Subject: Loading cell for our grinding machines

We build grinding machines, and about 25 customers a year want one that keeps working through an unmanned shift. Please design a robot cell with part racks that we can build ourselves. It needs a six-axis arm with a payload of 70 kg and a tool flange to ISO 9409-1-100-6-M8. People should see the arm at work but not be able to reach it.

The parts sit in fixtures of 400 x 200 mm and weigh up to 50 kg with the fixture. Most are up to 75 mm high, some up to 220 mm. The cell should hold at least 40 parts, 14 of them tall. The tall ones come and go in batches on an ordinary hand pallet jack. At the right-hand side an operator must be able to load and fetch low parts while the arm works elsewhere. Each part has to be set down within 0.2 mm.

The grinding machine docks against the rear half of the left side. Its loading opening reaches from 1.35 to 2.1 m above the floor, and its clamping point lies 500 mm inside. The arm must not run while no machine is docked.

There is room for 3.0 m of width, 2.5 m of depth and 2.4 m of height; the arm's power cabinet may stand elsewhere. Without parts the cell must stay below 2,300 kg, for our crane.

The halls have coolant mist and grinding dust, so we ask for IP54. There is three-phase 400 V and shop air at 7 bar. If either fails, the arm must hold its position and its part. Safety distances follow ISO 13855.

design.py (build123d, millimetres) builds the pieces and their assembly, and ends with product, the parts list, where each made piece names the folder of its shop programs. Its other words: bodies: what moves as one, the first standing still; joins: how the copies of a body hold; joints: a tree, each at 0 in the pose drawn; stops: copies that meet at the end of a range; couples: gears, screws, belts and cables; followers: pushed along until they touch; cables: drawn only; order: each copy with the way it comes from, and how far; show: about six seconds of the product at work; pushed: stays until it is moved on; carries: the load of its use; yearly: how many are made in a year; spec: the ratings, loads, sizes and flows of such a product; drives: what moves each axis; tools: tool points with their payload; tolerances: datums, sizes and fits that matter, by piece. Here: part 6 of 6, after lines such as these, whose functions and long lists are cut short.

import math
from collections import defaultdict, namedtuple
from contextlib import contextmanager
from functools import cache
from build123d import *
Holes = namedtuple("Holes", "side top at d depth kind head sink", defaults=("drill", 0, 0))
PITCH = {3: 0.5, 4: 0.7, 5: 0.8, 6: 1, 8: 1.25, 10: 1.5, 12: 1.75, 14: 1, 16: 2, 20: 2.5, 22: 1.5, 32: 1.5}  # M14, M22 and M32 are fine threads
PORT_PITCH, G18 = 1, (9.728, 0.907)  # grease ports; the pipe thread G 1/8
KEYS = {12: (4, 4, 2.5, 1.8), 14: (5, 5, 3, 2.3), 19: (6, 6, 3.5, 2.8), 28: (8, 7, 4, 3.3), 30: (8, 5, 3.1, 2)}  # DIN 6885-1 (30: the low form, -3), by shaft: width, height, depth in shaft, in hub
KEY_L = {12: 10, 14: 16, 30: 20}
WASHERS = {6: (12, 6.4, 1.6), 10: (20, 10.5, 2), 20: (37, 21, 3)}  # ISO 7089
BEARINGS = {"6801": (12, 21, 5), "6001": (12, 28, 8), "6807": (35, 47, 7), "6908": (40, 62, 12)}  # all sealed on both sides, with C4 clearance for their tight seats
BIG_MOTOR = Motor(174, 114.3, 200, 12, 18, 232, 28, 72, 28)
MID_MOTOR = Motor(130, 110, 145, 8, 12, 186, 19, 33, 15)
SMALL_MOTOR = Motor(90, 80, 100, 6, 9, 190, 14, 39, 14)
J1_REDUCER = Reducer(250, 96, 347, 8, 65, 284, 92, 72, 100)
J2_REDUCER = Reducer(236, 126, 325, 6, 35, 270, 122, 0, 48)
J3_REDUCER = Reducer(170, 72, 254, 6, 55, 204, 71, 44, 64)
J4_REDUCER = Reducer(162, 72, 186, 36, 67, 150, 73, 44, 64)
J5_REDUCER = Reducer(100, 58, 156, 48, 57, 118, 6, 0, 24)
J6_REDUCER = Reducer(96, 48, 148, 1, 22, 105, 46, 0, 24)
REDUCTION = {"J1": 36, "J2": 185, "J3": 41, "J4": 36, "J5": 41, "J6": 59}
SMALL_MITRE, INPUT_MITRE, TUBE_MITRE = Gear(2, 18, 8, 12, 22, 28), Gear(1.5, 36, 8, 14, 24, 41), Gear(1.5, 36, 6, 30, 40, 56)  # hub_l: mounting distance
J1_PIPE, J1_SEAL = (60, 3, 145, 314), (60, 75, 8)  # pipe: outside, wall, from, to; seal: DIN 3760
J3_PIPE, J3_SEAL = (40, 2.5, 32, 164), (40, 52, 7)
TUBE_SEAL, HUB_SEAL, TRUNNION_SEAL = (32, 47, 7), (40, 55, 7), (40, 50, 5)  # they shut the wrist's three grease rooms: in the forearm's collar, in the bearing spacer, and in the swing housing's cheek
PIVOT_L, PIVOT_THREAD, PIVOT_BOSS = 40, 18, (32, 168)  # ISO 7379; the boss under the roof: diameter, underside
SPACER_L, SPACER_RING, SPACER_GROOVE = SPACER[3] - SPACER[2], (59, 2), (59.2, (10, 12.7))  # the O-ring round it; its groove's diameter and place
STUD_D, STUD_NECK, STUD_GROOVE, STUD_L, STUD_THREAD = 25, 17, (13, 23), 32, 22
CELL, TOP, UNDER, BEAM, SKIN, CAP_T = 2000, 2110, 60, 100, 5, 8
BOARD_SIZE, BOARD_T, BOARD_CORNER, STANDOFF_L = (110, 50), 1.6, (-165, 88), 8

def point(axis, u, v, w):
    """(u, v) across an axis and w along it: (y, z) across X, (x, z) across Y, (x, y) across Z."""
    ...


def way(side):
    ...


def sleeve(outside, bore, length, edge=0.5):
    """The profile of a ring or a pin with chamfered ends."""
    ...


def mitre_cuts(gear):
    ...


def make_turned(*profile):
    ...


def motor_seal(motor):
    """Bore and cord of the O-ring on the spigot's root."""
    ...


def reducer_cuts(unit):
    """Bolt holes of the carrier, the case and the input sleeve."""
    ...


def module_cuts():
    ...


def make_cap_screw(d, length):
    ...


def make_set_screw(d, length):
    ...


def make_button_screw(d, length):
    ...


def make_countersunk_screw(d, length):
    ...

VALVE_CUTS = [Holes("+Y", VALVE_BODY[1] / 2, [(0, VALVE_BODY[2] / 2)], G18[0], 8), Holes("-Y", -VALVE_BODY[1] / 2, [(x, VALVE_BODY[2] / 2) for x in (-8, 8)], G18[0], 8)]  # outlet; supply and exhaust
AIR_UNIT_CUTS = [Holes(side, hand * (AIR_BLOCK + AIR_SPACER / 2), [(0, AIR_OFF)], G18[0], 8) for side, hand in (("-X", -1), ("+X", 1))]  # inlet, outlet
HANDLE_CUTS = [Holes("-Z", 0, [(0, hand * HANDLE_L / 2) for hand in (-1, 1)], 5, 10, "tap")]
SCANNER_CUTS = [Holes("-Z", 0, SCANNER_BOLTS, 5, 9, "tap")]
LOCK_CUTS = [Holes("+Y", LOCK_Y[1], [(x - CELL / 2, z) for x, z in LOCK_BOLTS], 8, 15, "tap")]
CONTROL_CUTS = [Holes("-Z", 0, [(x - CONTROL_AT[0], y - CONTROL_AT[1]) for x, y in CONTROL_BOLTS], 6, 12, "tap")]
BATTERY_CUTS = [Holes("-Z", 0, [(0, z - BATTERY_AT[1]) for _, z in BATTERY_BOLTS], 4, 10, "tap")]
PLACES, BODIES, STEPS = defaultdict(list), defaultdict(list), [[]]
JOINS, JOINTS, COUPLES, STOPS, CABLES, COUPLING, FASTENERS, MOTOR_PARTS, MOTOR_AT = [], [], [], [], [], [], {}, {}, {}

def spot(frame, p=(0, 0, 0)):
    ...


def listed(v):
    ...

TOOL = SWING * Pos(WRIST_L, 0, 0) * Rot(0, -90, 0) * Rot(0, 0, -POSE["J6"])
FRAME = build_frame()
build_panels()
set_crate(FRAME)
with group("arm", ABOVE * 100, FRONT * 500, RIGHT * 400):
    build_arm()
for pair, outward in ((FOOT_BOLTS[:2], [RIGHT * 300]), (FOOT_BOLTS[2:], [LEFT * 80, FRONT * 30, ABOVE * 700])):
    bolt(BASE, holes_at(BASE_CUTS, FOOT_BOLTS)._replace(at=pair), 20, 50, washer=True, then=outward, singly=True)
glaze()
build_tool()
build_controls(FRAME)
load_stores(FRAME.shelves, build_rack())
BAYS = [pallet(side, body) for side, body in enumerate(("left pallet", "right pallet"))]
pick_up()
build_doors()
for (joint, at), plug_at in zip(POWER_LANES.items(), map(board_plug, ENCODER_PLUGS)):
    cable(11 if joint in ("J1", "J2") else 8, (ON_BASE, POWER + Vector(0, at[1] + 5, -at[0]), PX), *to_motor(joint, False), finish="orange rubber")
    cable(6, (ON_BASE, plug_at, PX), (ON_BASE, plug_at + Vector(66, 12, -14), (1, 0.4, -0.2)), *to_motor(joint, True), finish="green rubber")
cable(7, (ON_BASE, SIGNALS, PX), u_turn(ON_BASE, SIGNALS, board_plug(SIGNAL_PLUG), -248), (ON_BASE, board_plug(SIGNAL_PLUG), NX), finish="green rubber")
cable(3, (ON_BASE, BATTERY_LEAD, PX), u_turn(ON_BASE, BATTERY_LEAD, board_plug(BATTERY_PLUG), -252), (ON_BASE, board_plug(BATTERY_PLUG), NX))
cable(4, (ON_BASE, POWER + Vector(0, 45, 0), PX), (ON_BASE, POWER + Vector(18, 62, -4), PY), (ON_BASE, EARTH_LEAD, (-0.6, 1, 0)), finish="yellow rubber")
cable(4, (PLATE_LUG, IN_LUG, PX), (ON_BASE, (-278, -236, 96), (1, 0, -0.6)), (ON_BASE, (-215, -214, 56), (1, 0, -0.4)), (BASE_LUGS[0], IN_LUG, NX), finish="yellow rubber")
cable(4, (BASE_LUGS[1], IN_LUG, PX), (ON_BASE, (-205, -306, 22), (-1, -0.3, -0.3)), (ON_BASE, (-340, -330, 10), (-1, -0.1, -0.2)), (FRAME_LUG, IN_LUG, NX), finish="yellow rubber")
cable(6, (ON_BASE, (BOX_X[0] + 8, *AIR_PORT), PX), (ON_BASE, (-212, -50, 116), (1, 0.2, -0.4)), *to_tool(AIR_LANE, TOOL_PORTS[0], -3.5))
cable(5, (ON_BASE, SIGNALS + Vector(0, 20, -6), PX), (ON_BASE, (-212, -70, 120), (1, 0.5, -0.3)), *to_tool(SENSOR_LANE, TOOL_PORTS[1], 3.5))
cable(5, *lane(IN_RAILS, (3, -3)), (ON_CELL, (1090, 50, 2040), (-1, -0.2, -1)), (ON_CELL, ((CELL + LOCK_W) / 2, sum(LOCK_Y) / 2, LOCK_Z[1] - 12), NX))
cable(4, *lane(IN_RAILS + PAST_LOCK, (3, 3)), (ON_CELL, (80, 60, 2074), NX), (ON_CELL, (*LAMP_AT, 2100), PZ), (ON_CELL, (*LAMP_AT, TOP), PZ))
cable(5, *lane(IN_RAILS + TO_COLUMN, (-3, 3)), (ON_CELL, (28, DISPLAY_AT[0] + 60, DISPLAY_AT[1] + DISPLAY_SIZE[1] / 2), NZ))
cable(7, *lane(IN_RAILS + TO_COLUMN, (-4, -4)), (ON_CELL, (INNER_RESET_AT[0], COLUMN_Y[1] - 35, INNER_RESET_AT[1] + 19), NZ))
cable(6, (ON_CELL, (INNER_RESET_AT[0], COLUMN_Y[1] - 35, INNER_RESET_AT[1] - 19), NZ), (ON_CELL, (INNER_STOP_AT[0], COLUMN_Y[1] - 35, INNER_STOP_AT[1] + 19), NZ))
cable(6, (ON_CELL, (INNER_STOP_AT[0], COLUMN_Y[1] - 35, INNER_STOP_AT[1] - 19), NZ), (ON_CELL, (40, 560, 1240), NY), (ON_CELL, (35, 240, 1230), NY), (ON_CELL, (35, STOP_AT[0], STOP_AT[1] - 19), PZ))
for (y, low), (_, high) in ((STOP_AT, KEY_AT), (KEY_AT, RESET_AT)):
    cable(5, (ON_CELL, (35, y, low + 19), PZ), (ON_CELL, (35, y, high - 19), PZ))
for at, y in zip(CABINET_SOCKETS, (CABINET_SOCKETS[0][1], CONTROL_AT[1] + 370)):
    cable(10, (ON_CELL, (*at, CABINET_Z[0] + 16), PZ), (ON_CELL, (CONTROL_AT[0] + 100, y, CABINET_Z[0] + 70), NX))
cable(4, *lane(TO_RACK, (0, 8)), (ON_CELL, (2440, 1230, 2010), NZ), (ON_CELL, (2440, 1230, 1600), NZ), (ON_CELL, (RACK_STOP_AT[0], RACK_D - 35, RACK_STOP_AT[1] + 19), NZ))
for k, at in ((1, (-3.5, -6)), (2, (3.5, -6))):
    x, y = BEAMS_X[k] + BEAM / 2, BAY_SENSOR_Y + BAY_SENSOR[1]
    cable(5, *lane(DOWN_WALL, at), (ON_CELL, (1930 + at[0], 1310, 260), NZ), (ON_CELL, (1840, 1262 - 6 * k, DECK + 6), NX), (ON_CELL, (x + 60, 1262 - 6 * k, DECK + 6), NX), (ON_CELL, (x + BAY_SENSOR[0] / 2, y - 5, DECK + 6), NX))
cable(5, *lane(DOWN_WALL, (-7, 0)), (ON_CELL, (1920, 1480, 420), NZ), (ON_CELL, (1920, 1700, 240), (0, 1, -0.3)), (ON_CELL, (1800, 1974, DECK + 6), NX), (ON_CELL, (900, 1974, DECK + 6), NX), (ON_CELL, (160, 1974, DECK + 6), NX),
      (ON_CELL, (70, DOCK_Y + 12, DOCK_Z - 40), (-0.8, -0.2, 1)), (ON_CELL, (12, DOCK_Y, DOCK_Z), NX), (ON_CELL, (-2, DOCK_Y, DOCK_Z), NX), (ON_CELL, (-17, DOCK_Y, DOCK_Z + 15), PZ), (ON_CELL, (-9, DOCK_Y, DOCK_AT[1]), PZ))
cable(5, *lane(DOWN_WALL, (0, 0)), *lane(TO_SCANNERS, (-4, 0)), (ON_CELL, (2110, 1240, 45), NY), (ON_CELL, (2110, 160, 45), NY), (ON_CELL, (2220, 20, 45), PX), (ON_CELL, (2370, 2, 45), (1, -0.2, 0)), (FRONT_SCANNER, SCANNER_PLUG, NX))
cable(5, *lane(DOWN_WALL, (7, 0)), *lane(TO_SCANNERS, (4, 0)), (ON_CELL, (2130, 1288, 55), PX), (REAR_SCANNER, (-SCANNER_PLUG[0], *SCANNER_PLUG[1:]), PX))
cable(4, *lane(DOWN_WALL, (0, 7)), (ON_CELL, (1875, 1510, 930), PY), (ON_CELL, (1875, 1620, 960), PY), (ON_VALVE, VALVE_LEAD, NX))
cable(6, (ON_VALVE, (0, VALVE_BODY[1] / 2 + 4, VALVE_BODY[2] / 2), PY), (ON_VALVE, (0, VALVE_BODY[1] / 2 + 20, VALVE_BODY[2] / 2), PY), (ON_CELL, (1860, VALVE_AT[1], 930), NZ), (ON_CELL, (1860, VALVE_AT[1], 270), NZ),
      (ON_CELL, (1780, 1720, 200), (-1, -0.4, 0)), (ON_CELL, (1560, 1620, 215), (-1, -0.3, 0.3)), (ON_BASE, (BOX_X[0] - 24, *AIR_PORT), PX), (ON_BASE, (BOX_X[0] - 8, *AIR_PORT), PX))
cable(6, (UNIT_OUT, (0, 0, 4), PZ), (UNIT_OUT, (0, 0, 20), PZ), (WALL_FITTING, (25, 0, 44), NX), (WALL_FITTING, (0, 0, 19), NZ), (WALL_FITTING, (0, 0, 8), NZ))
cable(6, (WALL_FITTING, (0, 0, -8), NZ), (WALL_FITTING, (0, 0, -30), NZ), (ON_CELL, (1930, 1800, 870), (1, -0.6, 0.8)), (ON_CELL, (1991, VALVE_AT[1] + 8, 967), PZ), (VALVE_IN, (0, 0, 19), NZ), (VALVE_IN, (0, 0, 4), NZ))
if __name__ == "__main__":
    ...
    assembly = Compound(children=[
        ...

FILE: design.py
        *[at * make_turned(*sleeve(*WASHERS[6], 0.1)) for at in PLACES["Washer M6"]],  # Washer M6
        *[at * make_turned(*sleeve(*WASHERS[10], 0.1)) for at in PLACES["Washer M10"]],  # Washer M10
        *[at * make_turned(*sleeve(*WASHERS[20], 0.1)) for at in PLACES["Washer M20"]],  # Washer M20
        *[at * make_button_screw(4, 8) for at in PLACES["Button screw M4x8"]],  # Button screw M4x8
        *[at * make_button_screw(4, 10) for at in PLACES["Button screw M4x10"]],  # Button screw M4x10
        *[at * make_cap_screw(3, 6) for at in PLACES["Cap screw M3x6"]],  # Cap screw M3x6
        *[at * make_cap_screw(4, 8) for at in PLACES["Cap screw M4x8"]],  # Cap screw M4x8
        *[at * make_cap_screw(4, 10) for at in PLACES["Cap screw M4x10"]],  # Cap screw M4x10
        *[at * make_cap_screw(4, 12) for at in PLACES["Cap screw M4x12"]],  # Cap screw M4x12
        *[at * make_cap_screw(6, 12) for at in PLACES["Cap screw M6x12"]],  # Cap screw M6x12
        *[at * make_cap_screw(12, 110) for at in PLACES["Cap screw M12x110"]],  # Cap screw M12x110
        *[at * make_cap_screw(6, 25) for at in PLACES["Cap screw M6x25"]],  # Cap screw M6x25
        *[at * make_cap_screw(16, 80) for at in PLACES["Cap screw M16x80"]],  # Cap screw M16x80
        *[at * make_cap_screw(12, 130) for at in PLACES["Cap screw M12x130"]],  # Cap screw M12x130
        *[at * make_cap_screw(10, 80) for at in PLACES["Cap screw M10x80"]],  # Cap screw M10x80
        *[at * make_cap_screw(5, 20) for at in PLACES["Cap screw M5x20"]],  # Cap screw M5x20
        *[at * make_cap_screw(12, 120) for at in PLACES["Cap screw M12x120"]],  # Cap screw M12x120
        *[at * make_cap_screw(12, 35) for at in PLACES["Cap screw M12x35"]],  # Cap screw M12x35
        *[at * make_cap_screw(10, 60) for at in PLACES["Cap screw M10x60"]],  # Cap screw M10x60
        *[at * make_cap_screw(8, 25) for at in PLACES["Cap screw M8x25"]],  # Cap screw M8x25
        *[at * make_set_screw(4, 8) for at in PLACES["Set screw M4x8"]],  # Set screw M4x8
        *[at * make_set_screw(4, 5) for at in PLACES["Set screw M4x5"]],  # Set screw M4x5
        *[at * make_set_screw(6, 25) for at in PLACES["Set screw M6x25"]],  # Set screw M6x25
        *[at * make_cap_screw(8, 60) for at in PLACES["Cap screw M8x60"]],  # Cap screw M8x60
        *[at * make_cap_screw(5, 40) for at in PLACES["Cap screw M5x40"]],  # Cap screw M5x40
        *[at * make_cap_screw(6, 16) for at in PLACES["Cap screw M6x16"]],  # Cap screw M6x16
        *[at * make_cap_screw(8, 80) for at in PLACES["Cap screw M8x80"]],  # Cap screw M8x80
        *[at * make_cap_screw(5, 16) for at in PLACES["Cap screw M5x16"]],  # Cap screw M5x16
        *[at * make_cap_screw(6, 20) for at in PLACES["Cap screw M6x20"]],  # Cap screw M6x20
        *[at * make_cap_screw(5, 10) for at in PLACES["Cap screw M5x10"]],  # Cap screw M5x10
        *[at * make_cap_screw(6, 45) for at in PLACES["Cap screw M6x45"]],  # Cap screw M6x45
        *[at * make_button_screw(6, 12) for at in PLACES["Button screw M6x12"]],  # Button screw M6x12
        *[at * make_button_screw(5, 10) for at in PLACES["Button screw M5x10"]],  # Button screw M5x10
        *[at * make_cap_screw(20, 50) for at in PLACES["Cap screw M20x50"]],  # Cap screw M20x50
        *[at * make_cap_screw(8, 35) for at in PLACES["Cap screw M8x35"]],  # Cap screw M8x35
        *[at * make_countersunk_screw(5, 12) for at in PLACES["Countersunk screw M5x12"]],  # Countersunk screw M5x12
        *[at * make_button_screw(4, 6) for at in PLACES["Button screw M4x6"]],  # Button screw M4x6
        *[at * make_cap_screw(8, 20) for at in PLACES["Cap screw M8x20"]],  # Cap screw M8x20
        *[at * make_cap_screw(10, 50) for at in PLACES["Cap screw M10x50"]],  # Cap screw M10x50
        *[at * make_countersunk_screw(3, 12) for at in PLACES["Countersunk screw M3x12"]],  # Countersunk screw M3x12
        *[at * make_countersunk_screw(5, 30) for at in PLACES["Countersunk screw M5x30"]],  # Countersunk screw M5x30
        *[at * make_cap_screw(3, 25) for at in PLACES["Cap screw M3x25"]],  # Cap screw M3x25
        *[at * make_cap_screw(4, 20) for at in PLACES["Cap screw M4x20"]],  # Cap screw M4x20
        *[at * make_cap_screw(8, 40) for at in PLACES["Cap screw M8x40"]],  # Cap screw M8x40
        *[at * make_cap_screw(10, 20) for at in PLACES["Cap screw M10x20"]],  # Cap screw M10x20
        *[at * make_cap_screw(10, 25) for at in PLACES["Cap screw M10x25"]],  # Cap screw M10x25
        *[at * make_button_screw(5, 12) for at in PLACES["Button screw M5x12"]],  # Button screw M5x12
    ])

GREY, RACK_GREY, BLUE, YELLOW, DARK = "#a6a6a6 paint", "#858585 paint", "#004a94 paint", "#e9cb2a paint", "#2a2a28 paint"
STEEL, PLATE_ALLOY = "mild steel S235", "aluminium 6061-T6"


def made(material, finish, *names):
    return {name: {"folder": name.lower().replace(" ", "_"), "material": material, "finish": finish} for name in names}


def thread(d, start, end, male=False, pitch=None):
    return {"male": male, "d": d, "pitch": pitch or PITCH[d], "from": listed(start), "to": listed(end)}


def tapped(cuts):
    return [thread(h.d, point(h.side, *at, h.top), point(h.side, *at, h.top) - way(h.side) * h.depth) for h in cuts if isinstance(h, Holes) and h.kind in ("tap", "port") for at in h.at]


def air_ports(cuts):
    return [thread(G18[0], point(h.side, *at, h.top), point(h.side, *at, h.top) - way(h.side) * h.depth, pitch=G18[1]) for h in cuts for at in h.at]


def bought(name, finish, grams, material="steel", threads=(), **words):
    return {"bought": name, "finish": finish, "material": material, "grams": grams, **({"threads": list(threads)} if threads else {}), **words}


def motor_pieces(kind, size, rating, grams):
    name = f"AC servo motor 200 V {rating}, flange {size.flange}, with 24 V brake and absolute encoder"
    parts = {f"{kind} motor {part}": bought(name, finish, g) for part, finish, g in zip(("stator", "rotor", "brake", "encoder"), ("black paint", "steel", "black paint", "#c0281e plastic"), grams)}
    return {**parts, f"{kind} motor O-ring": {"bought": "ORING {}x{}".format(*motor_seal(size)), "material": "rubber NBR"}}


def reducer_pieces(joint, unit, torque, grams):
    name = f"{'hollow ' * bool(unit.bore)}cycloidal reducer {REDUCTION[joint]}:1, {torque} N m, sealed, with its main bearings"
    return {f"{joint} reducer {part}": bought(name, finish, g, threads=tapped(cuts)) for part, finish, g, cuts in zip(("carrier", "case", "input"), (DARK, DARK, "steel"), grams, reducer_cuts(unit))}


def bearing_pieces(size):
    name = "deep groove ball bearing {}, {} x {} x {}, sealed, radial clearance C4".format(size, *BEARINGS[size])
    return {f"Bearing {size} {part}": {"bought": name, "finish": "steel", "material": "bearing steel 100Cr6"} for part in ("inner", "outer")}


def switch_pieces(name, unit, finish, grams):
    return {name: bought(unit, finish, grams, "PA6", [thread(22, (0, 0, 0), (0, 0, -13), True)]),
            f"{name} ring": bought(unit, "grey plastic", 4, "PA6", [thread(22, (0, 0, -SKIN), (0, 0, -SKIN - 6))]), f"{name} contacts": bought(unit, "grey plastic", 28, "PA6")}


def mitre_piece(gear):
    return {"bought": f"mitre gear module {gear.module}, {gear.teeth} teeth, bore {gear.bore} with keyway {KEYS[gear.bore][0]} x {KEYS[gear.bore][3]} and tapped hub, case-hardened, ground and lapped", "finish": "steel",
            "material": "case-hardening steel 16MnCr5", "threads": tapped(mitre_cuts(gear))}


# Rated and peak torque at the joint in N m, and speed in degrees a second.
RATINGS = {"J1": (1960, 4900, 160), "J2": (3450, 7800, 120), "J3": (1400, 3500, 120), "J4": (294, 660, 225), "J5": (294, 660, 225), "J6": (147, 370, 225)}
MODULE = "zero-point clamping module with air cylinder and two-stage wedge, for a 25 mm stud: spring locked with 7.5 kN pull-in, 6 bar to open, 24 V sensor"
STOP = "latching mushroom emergency stop for a 22.3 hole, head 40, two positive-opening contacts, 24 V"
# The J5 motor also turns with J4, and the J6 motor with J4 and J5; each train's couples follow its own axis only
COUPLED = {"J5": {"with": "J4"}, "J6": {"with": "J5"}}

product = {
    "name": "Machine-tending cell with a six-axis arm",
    "yearly": 25,
    "pieces": {
        **made(STEEL, GREY, "Base beam", "Beam cap", "Cross beam", "Crate stand", "Front left post", "Front right post", "Rear right post", "Rear left post", "Middle post", "Centre post", "Front sill", "Rear sill", "Left sill",
               "Mullion", "Column back", "Lower column", "Upper column", "Column lid", "Shelf arm", "Cabinet shell", "Cabinet head", "Cabinet floor", "End rail", "Right rail", "Left rail", "Lock bracket", "Lamp base",
               "Hinge stile", "Lock stile", "Door rail", "Pallet guide", "Pallet stop", "Pallet runner", "Pallet rail", "Rack rail", "Short rail", "Chest hood", "Chest end"),
        **made(STEEL, RACK_GREY, "Rack front", "Rack rear", "Rack foot", "Rack band", "Rack top", "Level plate", "Crate lid", "Lid rim", "Back stop", "Scanner bracket"),
        **made(STEEL, BLUE, "Front panel", "Rear panel", "Rear sheet", "Left panel", "Right panel", "Cabinet roof", "Cabinet rim", "Cabinet door"),
        **made(STEEL, DARK, "Robot plate", "Connector plate"),
        **made("PC", "clear", "Rear pane", "Left pane", "Lower pane", "Door pane"),
        **made("PC", "#c8784b plastic", "Orange pane"),
        **made("ductile iron", DARK, "Base"),
        **made("cast iron", YELLOW, "Turret"),
        **made("ductile iron", YELLOW, "Upper arm", "Wrist body"),
        **made("cast iron", YELLOW, "Swing housing"),
        **made("aluminium A356", YELLOW, "Elbow housing", "Gear cover", "Forearm", "Cable arm"),
        **made("ABS", YELLOW, "Turret cover"),
        **made("PA12", YELLOW, "Elbow cover"),
        **made(PLATE_ALLOY, YELLOW, "Side cover"),
        **made(PLATE_ALLOY, DARK, "J5 cap"),
        **made("case-hardening steel 16MnCr5", "steel", "J1 pinion", "J1 centre gear", "J3 pinion", "J3 centre gear", "J4 pinion", "J4 centre gear", "J5 pinion", "J5 gear", "J6 pinion", "J6 gear", "Wrist gear", "Idler"),
        **made("alloy steel 42CrMo4", "steel", "Drive tube", "Inner shaft", "Cross shaft", "Idler pin", "Heel pin"),
        **made("steel C45", "steel", "Trunnion cartridge", "Bearing cartridge", "Bearing spacer", "J1 cable pipe", "J3 cable pipe"),
        **made("steel C45", "blackened steel", "Tool flange"),
        **made(PLATE_ALLOY, "aluminium", "Tool adapter", "Carrier"),
        **made(PLATE_ALLOY, "#a9b23c paint", "Coupling block"),
        "Coupling stud": {"folder": "coupling_stud", "material": "case-hardening steel 16MnCr5", "finish": "steel", "threads": [thread(16, (0, 0, -4), (0, 0, -STUD_THREAD), True)]},
        "Encoder board": {"folder": "encoder_board", "material": "FR4", "finish": "green plastic"},
        **made(STEEL, GREY, "Glazing bar", "Crate stop", "Pallet bearer", "Pallet upright", "Pallet leg", "Plate pad", "Column bulkhead"),
        **made(STEEL, YELLOW, "Hand hole cover"),
        **made("alloy steel 42CrMo4", "blackened steel", "Stop dog"),
        **made(STEEL, "blackened steel", "Crush cup"),
        **made(STEEL, GREY, "Foot pad"),
        **motor_pieces("Large", BIG_MOTOR, "4.5 kW, 22 N m at stall, 4000 rpm at most", (16000, 7500, 4500, 500)),
        **motor_pieces("Medium", MID_MOTOR, "2.7 kW, 12 N m at stall, 4000 rpm at most", (8000, 3200, 2000, 400)),
        **motor_pieces("Small", SMALL_MOTOR, "1 kW, 4 N m at stall, 5000 rpm at most", (3600, 1500, 900, 200)),
        **reducer_pieces("J1", J1_REDUCER, 1960, (30000, 22500, 2700)),
        **reducer_pieces("J2", J2_REDUCER, 3720, (36000, 17500, 1400)),
        **reducer_pieces("J3", J3_REDUCER, 1400, (10500, 11500, 850)),
        **reducer_pieces("J4", J4_REDUCER, 490, (8000, 2700, 900)),
        **reducer_pieces("J5", J5_REDUCER, 410, (3200, 1650, 200)),
        **reducer_pieces("J6", J6_REDUCER, 245, (2400, 1950, 150)),
        **{name: piece for size in BEARINGS for name, piece in bearing_pieces(size).items()},
        "Small mitre gear": mitre_piece(SMALL_MITRE), "Input mitre gear": mitre_piece(INPUT_MITRE), "Tube mitre gear": mitre_piece(TUBE_MITRE),
        **{f"Key {KEYS[d][0]}x{KEY_L[d]}": {"bought": f"round-ended feather key {KEYS[d][0]} x {KEYS[d][1]} x {KEY_L[d]}", "finish": "steel", "material": "steel C45"} for d in KEY_L},
        **{f"{name} lip seal": bought("rotary shaft seal {} x {} x {}, type A, nbr".format(*size), "black rubber", grams, "rubber NBR") for name, size, grams in (("J1", J1_SEAL, 20), ("J3", J3_SEAL, 20), ("Tube", TUBE_SEAL, 11), ("Hub", HUB_SEAL, 13))},
        "Trunnion lip seal": bought("rotary shaft seal {} x {} x {}, type AS with a dust lip, nbr".format(*TRUNNION_SEAL), "black rubber", 6, "rubber NBR"),
        "Spacer O-ring": {"bought": "ORING {}x{}".format(*SPACER_RING), "material": "rubber NBR"},
        "Dowel 8x20": {"bought": "ISO2338 8x20"},
        "Dowel 8x40": {"bought": "ISO2338 8x40"},
        **{f"Diamond pin {d}x20": bought(f"hardened straight locating pin {d} x 20, shank p6, diamond head", "steel", grams) for d, grams in ((6, 4), (8, 7))},
        "Dowel 12x40": {"bought": "ISO2338 12x40"},
        **{f"Washer M{d}": {"bought": f"ISO7089 M{d}"} for d in WASHERS},
        "Shoulder screw": bought("shoulder screw 16 x 40, M12, ISO 7379, 12.9", "blackened steel", 108, threads=[thread(12, (0, 0, 0), (0, 0, -PIVOT_THREAD), True)]),
        "Shim": bought("shim ring 12 x 18 x 1, steel, DIN 988", "steel", 1),
        "Wide shim": bought("shim ring 14 x 20 x 1, steel, DIN 988", "steel", 1.2),
        "Shim pack": bought("laminated steel shim washer 13 x 37 x 3, peelable in layers of 0.1", "steel", 22),
        "Grease nipple": bought("cone lubricating nipple with M6 thread", "zinc steel", 3, threads=[thread(6, (0, 0, 0), (0, 0, -5.5), True)]),
        "Grease plug": bought("taper screw plug DIN906 M8x1, steel, hexagon socket 4", "zinc steel", 2.5, threads=[thread(8, (0, 0, 0), (0, 0, -8), True, PORT_PITCH)]),
        "Coupling module": bought(MODULE, "steel", 1470, threads=tapped(module_cuts())),
        "Coupling slide": bought(MODULE, "steel", 30),
        "Tool fitting": bought("push-in pneumatic fitting M5, 6 mm tube, straight, round body with inner hexagon, 10 bar", "brass", 6, "brass", [thread(5, (0, 0, 0), (0, 0, -4), True)]),
        "Valve": bought("pneumatic solenoid valve 3/2, G1/8, 24 V DC, closed at rest", "aluminium", 106, "aluminium", air_ports(VALVE_CUTS)),
        "Air unit": bought("pneumatic service unit G1/8 on a wall bracket: lockable venting shut-off valve and 5 micron filter regulator with gauge, 10 bar in", "light grey paint", 380, "aluminium", air_ports(AIR_UNIT_CUTS)),
        "Valve fitting": bought("straight push-in connector for a 6 mm hose, G1/8 male, round body, 10 bar", "brass", 12, "brass", [thread(G18[0], (0, 0, 0), (0, 0, -6), True, G18[1])]),
        "Silencer": bought("sintered bronze exhaust silencer G1/8", "brass", 8, "brass", [thread(G18[0], (0, 0, 0), (0, 0, -6), True, G18[1])]),
        "Socket 10B": bought("heavy-duty connector, size 10B, 42 contacts of 10 A and earth, panel base with one side lever, and keyed hood", "grey paint", 320, "aluminium"),
        "Socket 24B": bought("heavy-duty connector, size 24B, 6 contacts of 40 A, 12 of 16 A, 12 of 10 A and earth, panel base with one side lever, and keyed hood", "grey paint", 560, "aluminium"),
        "Earth lug": bought("insulated cable lug for an M6 stud and 6 mm2", "yellow plastic", 3, "copper"),
        "Toothed washer": bought("serrated lock washer DIN 6798 A for M6, zinc steel", "zinc steel", 0.4),
        "Cable gland": bought("cable gland M32 x 1.5 with a multi-hole insert, IP66", "grey plastic", 30, "PA6", [thread(32, (0, 0, 0), (0, 0, -12), True)]),
        "Gland nut": bought("lock nut M32 x 1.5 for a cable gland", "grey plastic", 5, "PA6", [thread(32, (0, 0, 0), (0, 0, 6))]),
        "Cable bush": bought("push-in cable bush for a hole of 8, bore 5.6", "black plastic", 0.2, "PA6"),
        "Base clip": bought("P-clip for a bundle 34 x 44, band 12 wide, rubber-lined steel, M5", "black rubber", 19),
        "Harness clip": bought("P-clip for a bundle 38 x 27, band 12 wide, rubber-lined steel, M5", "black rubber", 16),
        "Hose clip": bought("twin P-clip 2 x 6 mm, band 12 wide, rubber-lined steel, M5", "black rubber", 7),
        "Air fitting nut": {"bought": "ISO4035 M14x1"},
        "Battery box": bought("battery box with four C cells, 6 V", "black plastic", 380, "ABS", tapped(BATTERY_CUTS)),
        "Air fitting": bought("bulkhead push-in fitting M14x1, 6 mm tube, 10 bar", "brass", 25, "brass", [thread(14, (0, 0, 0), (0, 0, -12), True)]),

        "Standoff": bought("brass board pillar M3, 8 high", "brass", 2, "brass", [thread(3, (0, 0, 0), (0, 0, -6), True), thread(3, (0, 0, STANDOFF_L), (0, 0, 2))]),
        "Foot": bought("levelling foot M16 x 70, base 80, 1500 kg", "blackened steel", 420, threads=[thread(16, (0, 0, 30), (0, 0, 100), True)]),
        "Foot nut": {"bought": "ISO4032 M16"},
        "Floor bracket": bought("gusseted floor bracket 120 x 110 x 140, slotted, for an M16 anchor", "zinc steel", 2900),
        "Index pin": bought("hardened locating pin, tapered round head 20 x 11, shank 12 p6", "steel", 30),
        "Flatted index pin": bought("hardened locating pin, tapered diamond head 19.8 x 11 with lands of 3, shank 12 p6", "steel", 25),
        "Panel stud": bought("short-cycle weld stud M6 x 16 with a large flange, 12 across, steel 4.8, copper plated", "copper", 3, threads=[thread(6, (0, 0, 1), (0, 0, 16), True)]),
        "Pane nut": {"bought": "ISO7040 M6"},
        "Pane washer": bought("mudguard washer M6, 30 x 1.5, zinc steel", "zinc steel", 8),
        "Panel nut": {"bought": "ISO4032 M6"},
        "Cover washer": bought("large or penny washer ISO7093 M6, 18 x 1.6, zinc steel", "zinc steel", 3),
        "Panel washer": bought("mudguard washer M4, 25 x 1.5, zinc steel", "zinc steel", 6),
        **{f"Hinge {part} leaf": bought("die-cast door hinge 75 x 52 with a stop at 120 degrees", "black paint", 90, "zinc") for part in ("fixed", "moving")},
        "Door lock": bought("magnetic guard lock for a double door, 24 V, 1000 N a door, free without current, two channels", "black plastic", 900, threads=tapped(LOCK_CUTS)),
        "Lock keeper": bought("coded keeper plate 60 x 24 x 8 for a magnetic guard lock", "zinc steel", 85),
        "Glazing tape": bought("structural acrylic foam tape 20 x 1.1, adhesive on both faces, in four strips", "grey plastic", 65, "foam"),
        "Door catch": bought("magnetic catch 50 x 15, 6 kg", "white plastic", 20, "ABS"),
        "Door handle": bought("bow handle, 128 between its M5 holes, 45 high", "black paint", 65, "aluminium", tapped(HANDLE_CUTS)),
        "Bay sensor": bought("inductive safety switch 40 x 26 x 12, range 4, 24 V, two channels", "black plastic", 40, "PA6"),
        "Dock switch": bought("coded RFID safety switch 40 x 26 x 12, range 15, 24 V, two channels", "black plastic", 40, "PA6"),
        "Safety scanner": bought("safety laser scanner, type 3, 275 degrees, field 3 m, resolution 50, 70 ms, 24 V 4 W, two channels", YELLOW, 670, "aluminium", tapped(SCANNER_CUTS)),
        "Status lamp": bought("LED status lamp 24 V 2 W, M16", "white plastic", 60, "PC", [thread(16, (0, 0, 0), (0, 0, -8), True)]),
        "Touch display": bought("15 inch touch panel 24 V 30 W", "black plastic", 3200, "aluminium"),
        **switch_pieces("Emergency stop", STOP, "red plastic", 28),
        **switch_pieces("Key switch", "key-operated lock-out switch for a 22.3 hole, key free when off, two positive-opening contacts, 24 V", "black plastic", 36),
        **switch_pieces("Reset button", "lit flush reset button for a 22.3 hole, momentary, one make contact, 24 V", "blue plastic", 15),
        "Cell control": bought("cell controller: PLC, safety PLC, fuses and network switch in one case, 24 V 5 A", "light grey paint", 9000, threads=tapped(CONTROL_CUTS)),
        "Crate": bought("stacking crate 600 x 500 x 412", "#0a5ad2 plastic", 5500, "PP"),
        "T-slot nut": bought("nut for a 12 mm T-slot, M10, 18 x 18 x 14, grade 10", "blackened steel", 21, threads=[thread(10, (0, 0, -7), (0, 0, 7))]),
        "Low workpiece": bought("workpiece, 400 x 200 x 86 envelope", "#0070c0 paint", 8000, "aluminium", prop=True),
        "Tall workpiece": bought("workpiece, 400 x 200 x 250 envelope", "#0070c0 paint", 20000, "aluminium", prop=True),
        **FASTENERS},
    "bodies": {"frame": BODIES["frame"], **BODIES},
    # The arm's screws are grade 12.9 (8.8 in the robot plate), set with thread locker, which also seals those whose holes run into a grease room.
    # Its flanges get liquid gasket, and the cable pipes are bonded with retaining compound.
    # Welds that a pane or panel lies on are chamfered and dressed flush.
    "joins": JOINS,
    "tolerances": {"together": [["Robot plate", "Base"]]},  # their two dowel holes are drilled and reamed with the bare base bolted to its plate
    "joints": JOINTS,  # the arm's own ranges; in the cell the controller's safety-rated zones slow it near the panes, and keep it off the frame and the stores
    "stops": STOPS,
    "followers": [{"joint": "stop dog", "between": ["Stop dog-1", "Heel pin-1"], "pushed": True}],
    "couples": COUPLES,
    "drives": [*[{"joint": joint, "by": MOTOR_PARTS[joint], "rated": rated, "peak": peak, "speed": speed, "brake": True, **COUPLED.get(joint, {})} for joint, (rated, peak, speed) in RATINGS.items()],
               {"joint": "coupling", "by": COUPLING, "rated": 3600, "peak": 3800, "speed": 25}],  # 450 N of springs shut it, eightfold by the wedge's last stage, and air opens it; the hose is one of the cables
    "tools": [{"on": "Tool flange-1", "at": listed(spot(TOOL)), "payload_kg": 70}],
    # The arm's controller stands in a cabinet of its own (3 x 400 V, 2.5 kW on average), which is left out; its cables end at the three sockets.
    # Motor rails: six amplifiers, 3 x 200 V, by the power socket. J1 and J2: 28 A at stall, 80 A peak, 4 x 4 mm2 (11 across); J3: 12 / 36 A, 4 x 1.5 mm2; J4 to J6: 6 / 18 A (8 across).
    # At top speed the motors make 177 V (J2, 3700 rpm), 188 V (J3) and 166 V (J4). Rated torque holds to 60 % of top speed; above that the motor's power is the limit.
    # The controller holds the mains breaker and each amplifier's overcurrent trip. Earth comes by the power socket to the stud on the connector plate, and by a core to each motor.
    # From the plate's outer stud a 6 mm2 strap goes to the base's bare boss, on a serrated washer, and a second from there to the frame's stud.
    # Brake rail: 24 V, 4 A, from the controller's brake relays, on a pair in each motor's power cable. Without it all six brakes close.
    # Encoder rail: 5 V, 1 A, and a data pair for each axis, by the signal socket to the encoder board, and from its six plugs to the encoders (6 across).
    # Battery rail: 6 V, under 1 mA, from the battery box through the board's fuse and diode to all six encoders.
    # Tool: the coupling's sensor, 24 V, 20 mA, goes by the signal socket to a controller input (5 across). Shop air comes through the air unit, at 6 bar, to the valve, and from there by the base's fitting to the coupling (6 across).
    # The cell control switches the valve's coil; without current the valve vents the hose, and the springs lock the coupling.
    # Cell rail: 24 V, 5 A, by the cabinet's first socket to the cell control. Through its fuses it feeds the display (30 W, with its network pair), the lamp (2 W), the guard lock (6 W), the valve (3 W), the scanners (8 W), the bay sensors and the dock switch.
    # Stop circuit: the three emergency stops, the key switch, the guard lock, the two bay sensors and the dock switch have two channels each to the cell control's safety PLC, which opens the controller's two drive contactors by the same socket.
    # Access: the key switch stops the arm and frees the doors, and whoever goes in takes the key along. The inner stop also cuts the lock's current, so the doors push open from inside.
    # A restart needs the inner reset, the doors shut and then the outer reset within 20 s, and the key back.
    # Machine tool: it docks against the hatch at the rear half of the left wall, and leaves display and stop free. The arm runs only while the dock switch reads its tag, and passes the hatch only while
    # the second socket, which also joins the two stop circuits, reports the machine's own guards shut and its spindle at rest.
    # Rack: while someone is in a scanner's field, a safe zone keeps the arm and its carrier 400 off the rack, and it works on elsewhere; if it is nearer already, it stops.
    "cables": CABLES,
    "carries": [{"on": FRAME.shelves[-1], "newtons": 600}, {"on": BAYS[0][0], "newtons": 2400}],  # one carrier with the heaviest workpiece, and a row of four
    "order": STEPS[0],
    "show": [
        {"move": {"J1": -4, "J6": -4}, "seconds": 0.4},
        {"move": {"J1": -5, "J2": -24, "J3": 15, "J5": 8, "J6": -5}, "seconds": 0.6},
        {"move": {"J1": -7, "J2": -42, "J3": 11, "J5": 31, "J6": -7}, "seconds": 0.6},
        {"move": {"J1": 23, "J2": -39, "J3": 9, "J5": 29, "J6": -55}, "seconds": 0.7},
        {"move": {"J1": 52, "J2": -23, "J3": 0, "J5": 22, "J6": -48}, "seconds": 0.6},
        {"move": {"J1": 64, "J2": -22, "J3": 38, "J5": -15, "J6": -26}, "seconds": 0.8},
        {"move": {"J4": 25}, "seconds": 0.5},
        {"move": {"J2": -16, "J3": 48, "J4": 0, "J5": -31}, "seconds": 0.6},
        {"move": {"left door": 110}, "seconds": 1.2}],
    "spec": {"grams": 2000000, "volts": 200, "ip": 54, "mates": [["Tool flange-1", "PCD 100"]], "loads": [{"on": "Tool flange-1", "newtons": 690}]}}  # arm 560 kg; the rest of the cell is an estimate
